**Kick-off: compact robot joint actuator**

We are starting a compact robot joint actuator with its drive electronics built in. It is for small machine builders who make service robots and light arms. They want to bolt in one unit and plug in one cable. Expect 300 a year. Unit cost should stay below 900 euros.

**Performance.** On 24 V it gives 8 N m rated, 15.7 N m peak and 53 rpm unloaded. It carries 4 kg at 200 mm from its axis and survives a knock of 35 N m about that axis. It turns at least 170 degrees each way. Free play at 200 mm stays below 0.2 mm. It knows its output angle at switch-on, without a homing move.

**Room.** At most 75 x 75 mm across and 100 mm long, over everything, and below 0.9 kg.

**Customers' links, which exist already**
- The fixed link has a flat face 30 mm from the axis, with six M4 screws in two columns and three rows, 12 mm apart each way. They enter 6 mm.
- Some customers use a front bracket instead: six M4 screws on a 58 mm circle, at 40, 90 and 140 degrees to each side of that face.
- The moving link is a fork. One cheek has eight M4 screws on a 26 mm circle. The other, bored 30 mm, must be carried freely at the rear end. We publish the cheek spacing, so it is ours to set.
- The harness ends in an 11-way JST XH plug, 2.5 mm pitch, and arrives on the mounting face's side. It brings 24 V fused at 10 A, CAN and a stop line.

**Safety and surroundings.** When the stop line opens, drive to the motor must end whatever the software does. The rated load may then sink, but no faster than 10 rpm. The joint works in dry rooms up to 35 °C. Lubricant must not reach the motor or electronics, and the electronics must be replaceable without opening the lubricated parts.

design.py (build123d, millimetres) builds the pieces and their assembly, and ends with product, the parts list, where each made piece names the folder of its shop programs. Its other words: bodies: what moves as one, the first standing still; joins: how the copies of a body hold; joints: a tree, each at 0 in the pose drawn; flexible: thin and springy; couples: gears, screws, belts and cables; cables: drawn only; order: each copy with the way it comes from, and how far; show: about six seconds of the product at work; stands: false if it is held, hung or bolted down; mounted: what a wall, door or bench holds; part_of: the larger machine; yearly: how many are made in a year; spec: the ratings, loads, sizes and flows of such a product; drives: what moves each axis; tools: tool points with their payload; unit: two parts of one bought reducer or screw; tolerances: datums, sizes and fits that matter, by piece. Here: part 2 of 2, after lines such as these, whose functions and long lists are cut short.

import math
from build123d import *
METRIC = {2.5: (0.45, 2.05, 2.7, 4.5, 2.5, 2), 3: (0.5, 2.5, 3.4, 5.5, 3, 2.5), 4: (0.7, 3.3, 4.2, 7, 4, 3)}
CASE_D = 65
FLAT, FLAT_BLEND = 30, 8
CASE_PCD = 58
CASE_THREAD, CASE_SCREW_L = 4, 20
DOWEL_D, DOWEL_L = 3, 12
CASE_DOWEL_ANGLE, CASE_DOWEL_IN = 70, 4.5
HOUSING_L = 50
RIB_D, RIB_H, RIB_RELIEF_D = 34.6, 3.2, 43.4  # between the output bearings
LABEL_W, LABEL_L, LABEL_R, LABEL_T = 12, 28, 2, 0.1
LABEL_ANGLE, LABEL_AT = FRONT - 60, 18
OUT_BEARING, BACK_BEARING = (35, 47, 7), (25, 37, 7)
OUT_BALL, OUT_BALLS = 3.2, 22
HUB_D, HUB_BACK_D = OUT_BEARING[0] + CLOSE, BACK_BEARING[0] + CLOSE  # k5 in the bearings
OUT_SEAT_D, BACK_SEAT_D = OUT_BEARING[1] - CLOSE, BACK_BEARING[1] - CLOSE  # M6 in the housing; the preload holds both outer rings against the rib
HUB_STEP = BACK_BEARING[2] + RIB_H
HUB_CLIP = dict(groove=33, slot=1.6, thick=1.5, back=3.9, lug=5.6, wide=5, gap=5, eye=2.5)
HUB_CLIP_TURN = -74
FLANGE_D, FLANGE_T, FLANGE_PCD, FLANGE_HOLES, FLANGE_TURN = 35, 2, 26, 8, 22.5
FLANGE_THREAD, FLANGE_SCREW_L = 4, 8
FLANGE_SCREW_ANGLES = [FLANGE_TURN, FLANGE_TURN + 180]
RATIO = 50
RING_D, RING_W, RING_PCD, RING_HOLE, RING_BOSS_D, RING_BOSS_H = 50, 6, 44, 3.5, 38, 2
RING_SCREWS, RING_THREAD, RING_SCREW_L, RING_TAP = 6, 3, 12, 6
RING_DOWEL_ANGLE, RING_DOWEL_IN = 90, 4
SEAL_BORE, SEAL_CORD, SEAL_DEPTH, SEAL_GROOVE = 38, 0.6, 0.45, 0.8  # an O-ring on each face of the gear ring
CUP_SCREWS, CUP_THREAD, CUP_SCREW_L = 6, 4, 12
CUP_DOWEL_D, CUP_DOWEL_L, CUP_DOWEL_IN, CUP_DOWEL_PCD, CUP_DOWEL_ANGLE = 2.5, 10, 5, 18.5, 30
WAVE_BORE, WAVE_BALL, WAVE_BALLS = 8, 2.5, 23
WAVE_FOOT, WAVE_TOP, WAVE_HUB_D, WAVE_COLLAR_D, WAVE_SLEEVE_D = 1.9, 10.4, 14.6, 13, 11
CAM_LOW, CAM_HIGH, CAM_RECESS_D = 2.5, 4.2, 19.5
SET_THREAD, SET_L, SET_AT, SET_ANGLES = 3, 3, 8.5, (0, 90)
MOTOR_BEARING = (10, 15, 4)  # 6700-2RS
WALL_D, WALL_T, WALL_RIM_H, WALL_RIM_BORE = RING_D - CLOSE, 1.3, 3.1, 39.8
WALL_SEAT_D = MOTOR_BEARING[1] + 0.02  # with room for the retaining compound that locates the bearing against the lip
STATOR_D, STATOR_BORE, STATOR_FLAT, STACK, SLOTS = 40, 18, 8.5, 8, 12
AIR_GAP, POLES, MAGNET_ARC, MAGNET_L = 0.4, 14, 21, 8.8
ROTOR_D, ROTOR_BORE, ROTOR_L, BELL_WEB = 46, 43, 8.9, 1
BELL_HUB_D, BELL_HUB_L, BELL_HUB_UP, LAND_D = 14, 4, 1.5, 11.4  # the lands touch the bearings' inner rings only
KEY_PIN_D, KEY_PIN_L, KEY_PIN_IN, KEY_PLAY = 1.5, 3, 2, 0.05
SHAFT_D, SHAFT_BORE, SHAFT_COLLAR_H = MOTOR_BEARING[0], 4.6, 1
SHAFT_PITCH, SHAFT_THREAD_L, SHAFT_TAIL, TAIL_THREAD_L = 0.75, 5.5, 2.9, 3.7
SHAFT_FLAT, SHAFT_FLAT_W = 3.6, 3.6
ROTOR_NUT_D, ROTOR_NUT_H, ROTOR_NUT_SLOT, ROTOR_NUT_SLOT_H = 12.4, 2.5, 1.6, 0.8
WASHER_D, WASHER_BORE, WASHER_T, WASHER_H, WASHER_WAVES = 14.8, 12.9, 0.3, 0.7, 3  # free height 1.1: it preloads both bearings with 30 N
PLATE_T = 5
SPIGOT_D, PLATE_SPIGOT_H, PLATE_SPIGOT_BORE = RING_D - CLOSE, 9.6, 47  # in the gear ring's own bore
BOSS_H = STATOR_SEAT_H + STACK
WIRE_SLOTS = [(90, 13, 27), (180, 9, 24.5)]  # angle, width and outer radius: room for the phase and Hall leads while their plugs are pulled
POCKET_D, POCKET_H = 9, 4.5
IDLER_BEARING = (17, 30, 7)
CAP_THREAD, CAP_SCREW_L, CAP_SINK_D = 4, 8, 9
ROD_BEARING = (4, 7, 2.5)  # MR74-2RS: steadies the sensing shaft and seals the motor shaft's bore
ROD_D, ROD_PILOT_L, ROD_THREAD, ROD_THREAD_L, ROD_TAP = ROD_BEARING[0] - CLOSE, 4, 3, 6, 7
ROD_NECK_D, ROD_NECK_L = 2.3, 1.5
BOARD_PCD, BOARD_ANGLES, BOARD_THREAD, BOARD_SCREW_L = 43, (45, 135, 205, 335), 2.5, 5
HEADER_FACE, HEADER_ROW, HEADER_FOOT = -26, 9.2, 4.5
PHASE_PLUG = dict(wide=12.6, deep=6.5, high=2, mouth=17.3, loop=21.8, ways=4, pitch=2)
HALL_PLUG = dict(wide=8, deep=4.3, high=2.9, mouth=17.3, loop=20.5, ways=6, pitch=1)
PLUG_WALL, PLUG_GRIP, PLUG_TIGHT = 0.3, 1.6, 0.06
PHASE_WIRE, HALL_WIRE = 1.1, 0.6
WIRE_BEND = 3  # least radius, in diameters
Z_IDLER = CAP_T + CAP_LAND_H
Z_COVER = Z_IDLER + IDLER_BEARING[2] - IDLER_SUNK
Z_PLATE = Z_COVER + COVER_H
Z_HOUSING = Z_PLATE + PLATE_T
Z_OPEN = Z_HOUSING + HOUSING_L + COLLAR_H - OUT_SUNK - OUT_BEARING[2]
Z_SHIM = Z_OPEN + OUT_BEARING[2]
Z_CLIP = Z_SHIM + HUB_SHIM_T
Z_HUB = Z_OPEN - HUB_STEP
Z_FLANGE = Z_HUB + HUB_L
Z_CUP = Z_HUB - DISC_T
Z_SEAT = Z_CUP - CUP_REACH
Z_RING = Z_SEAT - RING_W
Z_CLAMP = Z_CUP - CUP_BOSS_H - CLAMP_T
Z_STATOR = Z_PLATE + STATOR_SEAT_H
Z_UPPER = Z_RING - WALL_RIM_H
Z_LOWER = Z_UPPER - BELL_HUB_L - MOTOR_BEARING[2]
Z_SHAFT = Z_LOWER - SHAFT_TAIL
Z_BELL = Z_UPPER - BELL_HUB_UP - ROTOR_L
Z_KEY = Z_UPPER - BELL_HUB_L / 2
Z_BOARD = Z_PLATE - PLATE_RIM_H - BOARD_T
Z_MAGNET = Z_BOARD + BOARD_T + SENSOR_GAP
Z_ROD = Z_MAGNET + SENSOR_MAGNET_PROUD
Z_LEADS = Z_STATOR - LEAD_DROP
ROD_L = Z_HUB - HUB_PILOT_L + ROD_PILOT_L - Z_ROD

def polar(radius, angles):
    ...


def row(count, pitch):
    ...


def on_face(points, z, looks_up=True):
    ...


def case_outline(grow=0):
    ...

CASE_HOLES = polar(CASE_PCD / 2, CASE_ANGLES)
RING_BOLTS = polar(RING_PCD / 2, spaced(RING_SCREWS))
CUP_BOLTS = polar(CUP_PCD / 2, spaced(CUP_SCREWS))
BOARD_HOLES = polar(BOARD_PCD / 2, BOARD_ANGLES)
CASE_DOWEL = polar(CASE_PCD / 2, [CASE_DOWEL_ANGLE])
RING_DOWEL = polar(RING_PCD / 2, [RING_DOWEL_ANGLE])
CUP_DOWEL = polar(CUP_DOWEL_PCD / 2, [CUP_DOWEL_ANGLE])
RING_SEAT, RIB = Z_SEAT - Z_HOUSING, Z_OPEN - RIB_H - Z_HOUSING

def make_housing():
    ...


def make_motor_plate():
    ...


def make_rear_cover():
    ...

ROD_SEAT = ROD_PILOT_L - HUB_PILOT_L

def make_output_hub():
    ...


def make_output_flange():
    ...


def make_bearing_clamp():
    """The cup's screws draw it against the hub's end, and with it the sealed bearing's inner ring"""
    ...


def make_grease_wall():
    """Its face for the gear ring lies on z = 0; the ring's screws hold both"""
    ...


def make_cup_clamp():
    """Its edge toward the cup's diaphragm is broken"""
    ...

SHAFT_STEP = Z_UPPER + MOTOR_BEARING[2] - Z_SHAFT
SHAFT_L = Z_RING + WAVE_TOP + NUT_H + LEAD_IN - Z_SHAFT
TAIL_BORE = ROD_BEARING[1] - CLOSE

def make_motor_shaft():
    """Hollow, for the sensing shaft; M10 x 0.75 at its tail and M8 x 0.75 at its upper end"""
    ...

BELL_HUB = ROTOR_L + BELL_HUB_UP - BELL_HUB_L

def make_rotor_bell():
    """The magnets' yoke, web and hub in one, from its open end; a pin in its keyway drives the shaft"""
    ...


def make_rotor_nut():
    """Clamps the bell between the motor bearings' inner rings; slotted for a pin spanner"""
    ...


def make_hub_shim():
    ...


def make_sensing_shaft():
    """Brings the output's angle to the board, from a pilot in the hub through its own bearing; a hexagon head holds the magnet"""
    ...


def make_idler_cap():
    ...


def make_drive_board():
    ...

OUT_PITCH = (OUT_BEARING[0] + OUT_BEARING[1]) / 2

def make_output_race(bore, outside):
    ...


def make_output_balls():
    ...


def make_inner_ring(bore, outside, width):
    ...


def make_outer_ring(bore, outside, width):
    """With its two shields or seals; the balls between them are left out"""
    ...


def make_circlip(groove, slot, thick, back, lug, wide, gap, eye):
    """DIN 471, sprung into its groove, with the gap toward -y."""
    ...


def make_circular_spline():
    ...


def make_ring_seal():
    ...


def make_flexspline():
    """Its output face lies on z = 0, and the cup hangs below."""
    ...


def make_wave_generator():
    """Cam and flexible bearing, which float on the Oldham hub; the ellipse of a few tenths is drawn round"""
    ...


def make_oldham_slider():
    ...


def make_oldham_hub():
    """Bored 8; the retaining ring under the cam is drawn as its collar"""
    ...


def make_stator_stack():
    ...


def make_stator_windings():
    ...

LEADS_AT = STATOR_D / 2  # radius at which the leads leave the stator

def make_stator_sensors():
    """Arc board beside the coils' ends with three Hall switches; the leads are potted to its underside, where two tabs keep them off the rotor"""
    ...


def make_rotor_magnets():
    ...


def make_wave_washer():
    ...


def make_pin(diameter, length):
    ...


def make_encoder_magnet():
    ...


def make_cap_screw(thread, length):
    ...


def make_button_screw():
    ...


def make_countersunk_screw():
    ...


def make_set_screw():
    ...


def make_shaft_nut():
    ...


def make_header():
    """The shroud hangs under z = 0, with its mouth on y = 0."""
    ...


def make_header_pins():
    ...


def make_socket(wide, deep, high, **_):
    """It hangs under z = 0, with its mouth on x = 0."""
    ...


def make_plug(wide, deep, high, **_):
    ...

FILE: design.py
def make_label():
    """Blank, and bent into the scallop that it is stuck to."""
    with BuildPart() as label:
        extrude(case_outline(LABEL_T) - case_outline(), LABEL_L / 2 + 1, both=True)
        with BuildSketch(Plane(origin=(0, 0, 0), x_dir=polar(1, [LABEL_ANGLE + 90])[0], z_dir=polar(1, [LABEL_ANGLE])[0])):
            RectangleRounded(LABEL_W, LABEL_L, LABEL_R)
        extrude(amount=CASE_D, mode=Mode.INTERSECT)
    return label.part


def at(z, turn=0):
    return Location((0, 0, z), (0, 0, turn))


def plug_place(angle, plug):
    return at(Z_BOARD, angle) * Location((plug["mouth"], 0, 0))


if __name__ == "__main__":
    motor_inner, motor_outer = make_inner_ring(*MOTOR_BEARING), make_outer_ring(*MOTOR_BEARING)
    case_screw, flange_screw = make_cap_screw(CASE_THREAD, CASE_SCREW_L), make_cap_screw(FLANGE_THREAD, FLANGE_SCREW_L)
    ring_screw, cup_screw = make_button_screw(), make_cap_screw(CUP_THREAD, CUP_SCREW_L)
    board_screw, set_screw = make_cap_screw(BOARD_THREAD, BOARD_SCREW_L), make_set_screw()
    dowel, seal = make_pin(DOWEL_D, DOWEL_L), make_ring_seal()
    assembly = Compound(children=[
        at(Z_HOUSING) * make_housing(),  # Housing-1
        at(Z_HOUSING + LABEL_AT) * make_label(),  # Label-1
        at(Z_HUB) * make_output_hub(),  # Output hub-1
        at(Z_HUB) * make_inner_ring(*BACK_BEARING),  # Sealed bearing inner ring-1
        at(Z_HUB) * make_outer_ring(*BACK_BEARING),  # Sealed bearing outer ring-1
        at(Z_OPEN) * make_output_race(OUT_BEARING[0], OUT_PITCH - 0.6 * OUT_BALL),  # Output bearing inner ring-1
        at(Z_OPEN) * make_output_race(OUT_PITCH + 0.6 * OUT_BALL, OUT_BEARING[1]),  # Output bearing outer ring-1
        at(Z_OPEN) * make_output_balls(),  # Output bearing balls-1
        at(Z_SHIM) * make_hub_shim(),  # Hub shim-1
        at(Z_CLIP, HUB_CLIP_TURN) * make_circlip(**HUB_CLIP),  # Hub circlip-1
        at(Z_FLANGE) * make_output_flange(),  # Output flange-1
        *[place * flange_screw for place in on_face(polar(FLANGE_PCD / 2, FLANGE_SCREW_ANGLES), Z_FLANGE + FLANGE_T)],  # Flange screw
        at(Z_CUP) * make_bearing_clamp(),  # Bearing clamp-1
        at(Z_RING) * make_circular_spline(),  # Circular spline-1
        *[at(z) * seal for z in (Z_SEAT + SEAL_DEPTH / 2, Z_RING - SEAL_DEPTH / 2)],  # Ring seal
        at(Z_RING) * make_grease_wall(),  # Grease wall-1
        *[place * ring_screw for place in on_face(RING_BOLTS, Z_RING - WALL_T, False)],  # Ring screw, thread lock
        *[place * dowel for place in on_face(RING_DOWEL, Z_SEAT + RING_DOWEL_IN, False) + on_face(CASE_DOWEL, Z_HOUSING + CASE_DOWEL_IN, False)],  # Dowel
        at(Z_CUP) * make_flexspline(),  # Flexspline-1
        at(Z_CLAMP) * make_cup_clamp(),  # Cup clamp-1
        *[place * cup_screw for place in on_face(CUP_BOLTS, Z_CLAMP, False)],  # Cup screw, thread lock
        on_face(CUP_DOWEL, Z_HUB + CUP_DOWEL_IN, False)[0] * make_pin(CUP_DOWEL_D, CUP_DOWEL_L),  # Cup dowel-1
        at(Z_RING) * make_wave_generator(),  # Wave generator-1
        at(Z_RING + CAM_HIGH) * make_oldham_slider(),  # Oldham slider-1
        at(Z_RING) * make_oldham_hub(),  # Oldham hub-1
        *[at(Z_RING + SET_AT, a) * Location((SHAFT_FLAT + SET_L, 0, 0), (0, 90, 0)) * set_screw for a in SET_ANGLES],  # Set screw, thread lock
        at(Z_RING + WAVE_TOP) * make_shaft_nut(),  # Shaft nut, thread lock-1
        at(Z_SHAFT) * make_motor_shaft(),  # Motor shaft-1
        Location((SHAFT_D / 2 - KEY_PIN_IN, 0, Z_KEY), (0, 90, 0)) * make_pin(KEY_PIN_D, KEY_PIN_L),  # Drive pin-1
        at(Z_BELL) * make_rotor_bell(),  # Rotor bell-1
        at(Z_BELL + ROTOR_L - MAGNET_L) * make_rotor_magnets(),  # Rotor magnets-1
        at(Z_LOWER - ROTOR_NUT_H) * make_rotor_nut(),  # Rotor nut, thread lock-1
        at(Z_PLATE) * make_motor_plate(),  # Motor plate-1
        at(Z_STATOR) * make_stator_stack(),  # Stator stack-1
        at(Z_STATOR) * make_stator_windings(),  # Stator windings-1
        at(Z_STATOR) * make_stator_sensors(),  # Stator Hall sensors-1
        *[at(z) * motor_inner for z in (Z_LOWER, Z_UPPER)],  # Motor bearing inner ring
        *[at(z) * motor_outer for z in (Z_LOWER, Z_UPPER)],  # Motor bearing outer ring
        at(Z_LOWER - WASHER_H) * make_wave_washer(),  # Wave washer-1
        at(Z_SHAFT) * make_inner_ring(*ROD_BEARING),  # Sensing bearing inner ring-1
        at(Z_SHAFT) * make_outer_ring(*ROD_BEARING),  # Sensing bearing outer ring-1
        at(Z_ROD) * make_sensing_shaft(),  # Sensing shaft, thread lock-1
        at(Z_MAGNET) * make_encoder_magnet(),  # Encoder magnet-1
        at(Z_BOARD) * make_drive_board(),  # Drive board-1
        *[place * board_screw for place in on_face(BOARD_HOLES, Z_BOARD, False)],  # Board screw, thread lock
        Location((0, HEADER_FACE, Z_BOARD)) * make_header(),  # Header-1
        Location((0, HEADER_FACE, Z_BOARD)) * make_header_pins(),  # Header pins-1
        plug_place(WIRE_SLOTS[0][0], PHASE_PLUG) * make_socket(**PHASE_PLUG),  # Phase socket-1
        plug_place(WIRE_SLOTS[0][0], PHASE_PLUG) * make_plug(**PHASE_PLUG),  # Phase plug-1
        plug_place(WIRE_SLOTS[1][0], HALL_PLUG) * make_socket(**HALL_PLUG),  # Hall socket-1
        plug_place(WIRE_SLOTS[1][0], HALL_PLUG) * make_plug(**HALL_PLUG),  # Hall plug-1
        at(Z_COVER) * make_rear_cover(),  # Rear cover-1
        *[place * case_screw for place in on_face(CASE_HOLES, Z_COVER + POCKET_H, False)],  # Case screw, thread lock
        at(Z_IDLER) * make_inner_ring(*IDLER_BEARING),  # Idler bearing inner ring-1
        at(Z_IDLER) * make_outer_ring(*IDLER_BEARING),  # Idler bearing outer ring-1
        at(0) * make_idler_cap(),  # Idler cap-1
        Location((0, 0, 0), (180, 0, 0)) * make_countersunk_screw(),  # Idler screw, thread lock-1
    ])


def copies(name, count):
    return [f"{name}-{k + 1}" for k in range(count)]


def leads(angle, plug, diameter, finishes):
    """Wires from under the Hall board's tab, through the plate's slot and round the drive board's notch; thick ones loop below their plug and rise into it."""
    low, loop, end = Z_BOARD - plug["high"] / 2, plug["loop"], plug["mouth"] + PLUG_GRIP
    bend = max((Z_LEADS - low) / 2, WIRE_BEND * diameter)
    dip = low - Z_LEADS + 2 * bend
    (c, s), = polar(1, [angle])
    way = [(LEADS_AT, Z_LEADS, (c, s, 0)), (loop, Z_LEADS, (c, s, 0)), (loop + bend, Z_LEADS - bend, (0, 0, -1)), (loop, low - dip, (-c, -s, 0)), (end, low, (-c, -s, 0))]
    if dip > 1e-6:
        rise = 2 * math.atan2(dip, loop - end)
        way.insert(-1, ((loop + end) / 2, low - dip / 2, (-c * math.cos(rise), -s * math.cos(rise), math.sin(rise))))
    return [{"d": diameter, "finish": finish, "through": [["case", [r * c - side * s, r * s + side * c, z], list(heading)] for r, z, heading in way]}
            for side, finish in zip(reversed(row(plug["ways"], plug["pitch"])), finishes) if finish]


ALUMINIUM, BLACK = "aluminium 6061-T6", "black anodised"
GEAR = "strain wave reducer, cup component set 14 with Oldham coupling, high torque, 50 to 1, 7 N m rated, 9 N m average, 23 N m peak"
MOTOR = "frameless outer-rotor brushless motor 40 x 8, 12 slots, 14 poles of N35SH, 24 V, 125 rpm/V, 1.16 ohm, 0.25 N m, 0.5 N m peak, Hall sensors and thermistor"
OUTPUT_BEARING = "thin section bearing 6807 C3, 35 x 47 x 7, radial, 4.1 kN"
SEALED_BEARING = "thin section bearing 6805-2RS C3, 25 x 37 x 7, radial, sealed, 4.3 kN"
SMALL_BEARING = "ball bearing 6700-2RS, 10 x 15 x 4, sealed"
TINY_BEARING = "ball bearing MR74-2RS, 4 x 7 x 2.5, sealed"
HEADER = "JST XH side-entry header S11B-XH-A, 11 ways, 3 A a contact"
STATOR = ["Stator stack-1", "Stator windings-1", "Stator Hall sensors-1"]
WAVE_GENERATOR = ["Wave generator-1", "Oldham slider-1", "Oldham hub-1"]
OPEN_BEARING = [f"Output bearing {part}-1" for part in ("inner ring", "outer ring", "balls")]
ABOVE, BELOW = [0, 0, 1], [0, 0, -1]
AXIS = {"type": "hinge", "on": "case", "axis": ABOVE}


def rings(bearing, k=1):
    return [f"{bearing} bearing {part} ring-{k}" for part in ("inner", "outer")]


def fit(diameter, z, size):
    return {"at": [0, diameter / 2, z], "size": size}


def put(names, way, travel):
    return {"put": [names] if isinstance(names, str) else names, "from": list(way), "travel": travel}


product = {
    "name": "Robot joint actuator, 24 V, 8 N m",
    "yearly": 300,
    "part_of": "robot arm",
    "stands": False,
    "mounted": ["Housing-1"],
    "pieces": {
        "Housing": {"folder": "housing", "material": ALUMINIUM, "finish": BLACK},
        "Motor plate": {"folder": "motor_plate", "material": ALUMINIUM, "finish": "aluminium"},
        "Rear cover": {"folder": "rear_cover", "material": ALUMINIUM, "finish": BLACK},
        "Output flange": {"folder": "output_flange", "material": ALUMINIUM, "finish": BLACK},
        "Idler cap": {"folder": "idler_cap", "material": ALUMINIUM, "finish": BLACK},
        "Grease wall": {"folder": "grease_wall", "material": ALUMINIUM, "finish": "aluminium"},
        "Rotor bell": {"folder": "rotor_bell", "material": "free-cutting steel 11SMnPb30", "finish": "blackened steel"},
        "Rotor nut, thread lock": {"folder": "rotor_nut", "material": "free-cutting steel 11SMnPb30", "finish": "blackened steel",
                                   "threads": [{"male": False, "d": SHAFT_D, "pitch": SHAFT_PITCH, "from": [0, 0, 0], "to": [0, 0, ROTOR_NUT_H]}]},
        "Output hub": {"folder": "output_hub", "material": "stainless steel 303", "finish": "stainless steel",
                       "threads": [{"male": False, "d": ROD_THREAD, "pitch": METRIC[ROD_THREAD][0], "from": [0, 0, ROD_SEAT], "to": [0, 0, ROD_SEAT + ROD_TAP]}]},
        "Bearing clamp": {"folder": "bearing_clamp", "material": "spring steel", "finish": "ground steel"},
        "Cup clamp": {"folder": "cup_clamp", "material": "alloy steel 42CrMo4", "finish": "blackened steel"},
        "Motor shaft": {"folder": "motor_shaft", "material": "alloy steel 42CrMo4", "finish": "steel",
                        "threads": [{"male": True, "d": WAVE_BORE, "pitch": SHAFT_PITCH, "from": [0, 0, SHAFT_L], "to": [0, 0, SHAFT_L - SHAFT_THREAD_L]},
                                    {"male": True, "d": SHAFT_D, "pitch": SHAFT_PITCH, "from": [0, 0, 0], "to": [0, 0, TAIL_THREAD_L]}]},
        "Sensing shaft, thread lock": {"folder": "sensing_shaft", "material": "stainless steel 303", "finish": "stainless steel",
                          "threads": [{"male": True, "d": ROD_THREAD, "pitch": METRIC[ROD_THREAD][0], "from": [0, 0, ROD_L + ROD_THREAD_L], "to": [0, 0, ROD_L + ROD_NECK_L]}]},
        "Hub shim": {"folder": "hub_shim", "material": "stainless steel 304", "finish": "stainless steel"},
        "Drive board": {"folder": "drive_board", "material": "FR4", "finish": "green"},
        "Circular spline": {"bought": GEAR, "material": "cast iron", "finish": "grey steel", "grams": 42},
        "Flexspline": {"bought": GEAR, "material": "alloy steel", "finish": "bright steel", "grams": 15},
        "Wave generator": {"bought": GEAR, "material": "bearing steel", "finish": "bright steel", "grams": 24},
        "Oldham slider": {"bought": GEAR, "material": "bearing steel", "finish": "grey steel", "grams": 1.6},
        "Oldham hub": {"bought": GEAR, "material": "bearing steel", "finish": "bright steel", "grams": 7,
                       "threads": [{"male": False, "d": SET_THREAD, "pitch": METRIC[SET_THREAD][0], "from": [*polar(WAVE_BORE / 2, [a])[0], SET_AT], "to": [*polar(WAVE_HUB_D / 2, [a])[0], SET_AT]} for a in SET_ANGLES]},
        "Stator stack": {"bought": MOTOR, "material": "laminated silicon steel", "finish": "grey steel", "grams": 34},
        "Stator windings": {"bought": MOTOR, "material": "copper", "finish": "copper", "grams": 22},
        "Stator Hall sensors": {"bought": MOTOR, "material": "glass-epoxy board", "finish": "green", "grams": 1},
        "Rotor magnets": {"bought": MOTOR, "material": "neodymium", "finish": "nickel", "grams": 8},
        "Output bearing inner ring": {"bought": OUTPUT_BEARING, "material": "bearing steel", "finish": "ground steel", "grams": 11},
        "Output bearing outer ring": {"bought": OUTPUT_BEARING, "material": "bearing steel", "finish": "ground steel", "grams": 13},
        "Output bearing balls": {"bought": OUTPUT_BEARING, "material": "bearing steel", "finish": "bright steel", "grams": 3},
        "Sealed bearing inner ring": {"bought": SEALED_BEARING, "material": "bearing steel", "finish": "ground steel", "grams": 8},
        "Sealed bearing outer ring": {"bought": SEALED_BEARING, "material": "bearing steel", "finish": "ground steel", "grams": 14},
        "Motor bearing inner ring": {"bought": SMALL_BEARING, "material": "bearing steel", "finish": "ground steel", "grams": 0.7},
        "Motor bearing outer ring": {"bought": SMALL_BEARING, "material": "bearing steel", "finish": "ground steel", "grams": 1.2},
        "Sensing bearing inner ring": {"bought": TINY_BEARING, "material": "bearing steel", "finish": "ground steel", "grams": 0.12},
        "Sensing bearing outer ring": {"bought": TINY_BEARING, "material": "bearing steel", "finish": "ground steel", "grams": 0.23},
        "Idler bearing inner ring": {"bought": "BEARING 6903", "finish": "bright steel", "grams": 6},
        "Idler bearing outer ring": {"bought": "BEARING 6903", "finish": "bright steel", "grams": 11},
        "Hub circlip": {"bought": "shaft circlip DIN 471 35 x 1.5, groove 33 x 1.6", "material": "spring steel", "finish": "blackened spring steel", "grams": 4},
        "Wave washer": {"bought": "wave spring washer for bearing 6700, 14.8 x 12.9 x 0.3, 30 N", "material": "spring steel", "finish": "bright steel", "grams": 0.1, "flexible": True},
        "Ring seal": {"bought": f"ORING {SEAL_BORE}x{SEAL_CORD}", "material": "rubber NBR", "finish": "black rubber"},
        "Dowel": {"bought": f"ISO2338 {DOWEL_D}x{DOWEL_L}", "finish": "ground steel"},
        "Cup dowel": {"bought": f"ISO2338 {CUP_DOWEL_D}x{CUP_DOWEL_L}", "finish": "ground steel"},
        "Drive pin": {"bought": f"ISO2338 {KEY_PIN_D}x{KEY_PIN_L}", "finish": "ground steel"},
        "Encoder magnet": {"bought": "diametral neodymium encoder magnet 6 x 2.5", "material": "neodymium", "finish": "nickel", "grams": 0.5},
        "Header": {"bought": HEADER, "material": "PA6", "finish": "white plastic", "grams": 0.9},
        "Header pins": {"bought": HEADER, "material": "brass", "finish": "tin", "grams": 0.6},
        "Phase socket": {"bought": "Molex Pico-Lock 2.0 socket 205338-0004, 4 ways, 6.5 A a contact", "material": "PA6", "finish": "black plastic", "grams": 0.3},
        "Phase plug": {"bought": "Molex Pico-Lock 2.0 keyed plug, 4 ways, 6.5 A a contact", "material": "PA6", "finish": "black plastic", "grams": 0.3},
        "Hall socket": {"bought": "JST SH socket SM06B-SRSS-TB, 6 ways", "material": "PA6", "finish": "ivory plastic", "grams": 0.15},
        "Hall plug": {"bought": "JST SH keyed plug SHR-06V, 6 ways", "material": "PA6", "finish": "white plastic", "grams": 0.1},
        "Label": {"bought": "self-adhesive polyester rating label 28 x 12", "material": "PET", "finish": "#d0d3d6 plastic", "grams": 0.05},
        "Flange screw": {"bought": f"ISO4762 M{FLANGE_THREAD}x{FLANGE_SCREW_L}", "finish": "stainless steel"},
        "Case screw, thread lock": {"bought": f"ISO4762 M{CASE_THREAD}x{CASE_SCREW_L}", "finish": "stainless steel"},
        "Ring screw, thread lock": {"bought": f"ISO7380 M{RING_THREAD}x{RING_SCREW_L}", "finish": "blackened steel"},
        "Cup screw, thread lock": {"bought": f"ISO4762 M{CUP_THREAD}x{CUP_SCREW_L}", "finish": "blackened steel"},
        "Board screw, thread lock": {"bought": f"ISO4762 M{BOARD_THREAD}x{BOARD_SCREW_L}", "finish": "stainless steel"},
        "Idler screw, thread lock": {"bought": f"ISO10642 M{CAP_THREAD}x{CAP_SCREW_L}", "finish": "stainless steel"},
        "Set screw, thread lock": {"bought": f"ISO4026 M{SET_THREAD}x{SET_L}", "finish": "blackened steel"},
        "Shaft nut, thread lock": {"bought": f"ISO4035 M{WAVE_BORE}x{SHAFT_PITCH}", "finish": "zinc steel"},
    },
    "bodies": {
        "case": ["Housing-1"],
        "output": ["Output hub-1", "Output flange-1", "Hub circlip-1", "Flexspline-1", "Cup clamp-1", "Sensing shaft, thread lock-1", "Encoder magnet-1",
                   "Output bearing inner ring-1", "Sealed bearing inner ring-1", "Sensing bearing inner ring-1", "Hub shim-1", "Bearing clamp-1", "Cup dowel-1",
                   *copies("Flange screw", 2), *copies("Cup screw, thread lock", CUP_SCREWS)],
        "rotor": ["Motor shaft-1", "Rotor bell-1", "Rotor magnets-1", "Drive pin-1", "Rotor nut, thread lock-1", *WAVE_GENERATOR, "Shaft nut, thread lock-1", "Sensing bearing outer ring-1",
                  *copies("Set screw, thread lock", 2), *copies("Motor bearing inner ring", 2)],
        "idler": ["Idler bearing outer ring-1"],
    },
    "joins": [
        *[[dowel, "Housing-1", "press"] for dowel in copies("Dowel", 2)],
        ["Cup dowel-1", "Output hub-1", "press"],
        ["Label-1", "Housing-1", "glue"],
        *[[ring, "Output hub-1", "press"] for ring in ("Output bearing inner ring-1", "Sealed bearing inner ring-1")],
        *[[ring, "Housing-1", "press"] for ring in ("Output bearing outer ring-1", "Sealed bearing outer ring-1")],
        ["Hub circlip-1", "Output hub-1", "snap"],
        ["Encoder magnet-1", "Sensing shaft, thread lock-1", "glue"],
        ["Stator stack-1", "Motor plate-1", "glue"],
        ["Motor bearing outer ring-2", "Grease wall-1", "glue"],  # high-temperature retaining compound: the wave generator's thrust reverses when the load drives
        ["Drive pin-1", "Motor shaft-1", "glue"],
        ["Rotor magnets-1", "Rotor bell-1", "glue"],
        ["Sensing bearing outer ring-1", "Motor shaft-1", "press"],
        *[[part, "Drive board-1", "solder"] for part in ("Header pins-1", "Phase socket-1", "Hall socket-1")],
        ["Phase plug-1", "Phase socket-1", "press"],  # held by its latch
        ["Hall plug-1", "Hall socket-1", "press"],  # held by its friction lock and contacts
    ],

    "joints": [
        {"name": "output", "moves": "output", "at": [0, 0, Z_OPEN - RIB_H / 2], **AXIS},  # no stop and no wire on it: it turns without end
        {"name": "rotor", "moves": "rotor", "at": [0, 0, Z_STATOR + STACK / 2], **AXIS},
        {"name": "idler", "moves": "idler", "at": [0, 0, Z_IDLER + IDLER_BEARING[2] / 2], **AXIS},
    ],
    "couples": [{"follows": "rotor", "drive": "output", "ratio": -RATIO, "between": ["Wave generator-1", "Flexspline-1"], "unit": True}],
    # 0.076 N m/A x 50 x 70%: 8 N m at 3 A, and 15.7 N m at the drive's limit of 5.9 A; 24 V x 125 rpm/V / 50 = 60 rpm before friction, held to 53 by the drive.
    # The gear allows 9 N m on average; at a steady 8 N m it lasts two thirds of its rated life.
    # The winding loses 10 W at 3 A, through the plate into the link that carries the case; its thermistor derates the drive.
    "drives": [{"joint": "output", "by": ["Stator stack-1", "Rotor magnets-1"], "rated": 8, "peak": 15.7, "speed": 318, "brake": False}],
    "tools": [{"on": "Output flange-1", "at": [0, 0, Z_FLANGE + FLANGE_T], "payload_kg": 4}],  # at 200 mm from the axis
    # Rails:  24 V, 10 A at most, from the robot's fused supply on header pins 1-4, return on pins 8-11 (3 A a pin); CAN on pins 6 and 7.
    #         A lowered load gives back up to 25 W, which the robot's battery takes; on a supply that can't, the board shorts the windings above 27.7 V.
    #         12 V, 10 mA, for the gate drivers, from the 24 V.
    #         3.3 V, 150 mA, from the board's step-down converter, for controller, transceiver and sensors.
    # Motor:  three MOSFET half bridges with shunts, 5.9 A peak, by three 22 AWG leads to the phase plug.
    # Hall switches and winding thermistor: fed with 3.3 V and read by the controller, by six 30 AWG leads to the Hall plug.
    # Stop:   the robot's stop button feeds header pin 5. Without it the board opens the high switches and closes the low ones, whatever the controller does:
    #         the supply is cut from the motor, and the shorted windings let the rated load down at about 6 rpm.
    # Output encoder: MA730 on the board, under the sensing shaft's magnet. There is no holding brake and no fan.
    "cables": [*leads(WIRE_SLOTS[0][0], PHASE_PLUG, PHASE_WIRE, ["yellow plastic", "green plastic", None, "blue plastic"]),
               *leads(WIRE_SLOTS[1][0], HALL_PLUG, HALL_WIRE, [f"{c} plastic" for c in ("red", "black", "yellow", "green", "blue", "white")])],
    "order": [
        {"put": ["Housing-1"]},
        put(copies("Dowel", 2), BELOW, 35),
        {"group": "output", "steps": [
            {"put": ["Output hub-1"]}, put("Hub circlip-1", ABOVE, 10), put("Hub shim-1", BELOW, 28), put(OPEN_BEARING, BELOW, 28), put("Cup dowel-1", BELOW, 12)]},
        put("@output", ABOVE, 30),
        put(rings("Sealed"), BELOW, 55),
        put("Bearing clamp-1", BELOW, 50),
        put("Flexspline-1", BELOW, 50),  # teeth and cup are packed with strain wave grease, which isn't drawn
        put("Cup clamp-1", BELOW, 50),
        put(copies("Cup screw, thread lock", CUP_SCREWS), BELOW, 55),
        {"group": "ring", "steps": [{"put": ["Circular spline-1"]}, put("Ring seal-1", ABOVE, 6)]},
        put("@ring", BELOW, 32),
        {"group": "shaft", "steps": [
            {"put": ["Motor shaft-1"]}, put(rings("Sensing"), BELOW, 8), put(WAVE_GENERATOR, ABOVE, 20), put("Shaft nut, thread lock-1", ABOVE, 10),
            *[put(f"Set screw, thread lock-{k + 1}", [*polar(1, [a])[0], 0], 25) for k, a in enumerate(SET_ANGLES)]]},
        {"group": "input", "steps": [
            {"put": ["Grease wall-1"]}, put(rings("Motor", 2), BELOW, 8), put("Ring seal-2", ABOVE, 6), put("@shaft", ABOVE, 20), put("Drive pin-1", [1, 0, 0], 25)]},
        put("@input", BELOW, 38),  # turned slowly by its shaft; the wall is 7 mm into its bore before the cam meets the cup
        put(copies("Ring screw, thread lock", RING_SCREWS), BELOW, 35),
        {"group": "rotor", "steps": [{"put": ["Rotor bell-1"]}, put("Rotor magnets-1", BELOW, 12)]},
        put("@rotor", BELOW, 22),
        put(rings("Motor", 1), BELOW, 15),
        put("Rotor nut, thread lock-1", BELOW, 12),
        {"group": "motor", "steps": [{"put": ["Motor plate-1"]}, put("Wave washer-1", ABOVE, 12), put(STATOR, ABOVE, 20)]},
        put("@motor", BELOW, 20),  # the spigot enters before the magnets pull on the stator
        {"group": "sensor", "steps": [{"put": ["Sensing shaft, thread lock-1"]}, put("Encoder magnet-1", BELOW, 8)]},
        put("@sensor", BELOW, 50),
        {"group": "board", "steps": [{"put": ["Drive board-1"]}, put(["Header-1", "Header pins-1"], BELOW, 8), put(["Phase socket-1", "Hall socket-1"], BELOW, 8)]},
        put("@board", BELOW, 10),
        put(copies("Board screw, thread lock", len(BOARD_HOLES)), BELOW, 12),
        put("Phase plug-1", [0, 1, 0], 16),
        put("Hall plug-1", [-1, 0, 0], 20),
        {"group": "cover", "steps": [
            {"put": ["Rear cover-1"]}, put(rings("Idler"), BELOW, 12), put("Idler cap-1", BELOW, 8), put("Idler screw, thread lock-1", BELOW, 12)]},
        put("@cover", BELOW, 15),
        put(copies("Case screw, thread lock", len(CASE_HOLES)), BELOW, 35),
        put("Output flange-1", ABOVE, 8),
        put(copies("Flange screw", 2), ABOVE, 12),  # they keep the flange on until the link is bolted through all eight holes
        put("Label-1", [*polar(1, [LABEL_ANGLE])[0], 0], 10),
    ],
    "tolerances": {
        "Housing": {"features": [fit(RING_D, RING_SEAT - RING_W / 2, "H6"), fit(BACK_SEAT_D, RIB - BACK_BEARING[2] / 2, "JS6"), fit(OUT_SEAT_D, HOUSING_L, "JS6")]},
        "Grease wall": {"features": [fit(WALL_D, -WALL_RIM_H / 2, "js6"), fit(WALL_SEAT_D, -WALL_T, "JS6")]},
        "Motor plate": {"features": [fit(SPIGOT_D, PLATE_T + PLATE_SPIGOT_H / 2, "h6"), fit(MOTOR_BEARING[1], BOSS_H - MOTOR_BEARING[2], "H6")]},
        "Rotor bell": {"features": [fit(SHAFT_D, BELL_HUB + BELL_HUB_L / 2, "H7")]},
        "Output hub": {"features": [fit(HUB_D, HUB_STEP + OUT_BEARING[2] / 2, "js5"), fit(HUB_BACK_D, BACK_BEARING[2] / 2, "js5"), fit(ROD_BEARING[0], ROD_SEAT - ROD_PILOT_L / 2, "H6")]},
        "Motor shaft": {"features": [fit(SHAFT_D, SHAFT_STEP - MOTOR_BEARING[2] / 2, "h5"), fit(TAIL_BORE, ROD_BEARING[2] / 2, "JS6")]},
        "Sensing shaft, thread lock": {"features": [fit(ROD_D, ROD_L / 2, "js5")]},
    },
    # The link's fork, which turns the idler with the output, belongs to the robot and is left out
    "show": [{"move": {"output": 180, "idler": 180}, "seconds": 1.5}, {"move": {"output": -180, "idler": -180}, "seconds": 2.5}, {"move": {"output": 0, "idler": 0}, "seconds": 2}],
    "spec": {
        "size": [CASE_PCD + METRIC[CASE_THREAD][3], CASE_D / 2 + FLAT, Z_FLANGE + FLANGE_T + METRIC[FLANGE_THREAD][4]],
        "grams": 680,
        "volts": 24,
        "loads": [{"joint": "output", "newton_metres": 35}],  # a knock: the momentary torque that such a gear must survive
        "mates": [["Output flange-1", f"PCD {FLANGE_PCD}"], ["Housing-1", f"PCD {CASE_PCD}"]],
    },
}
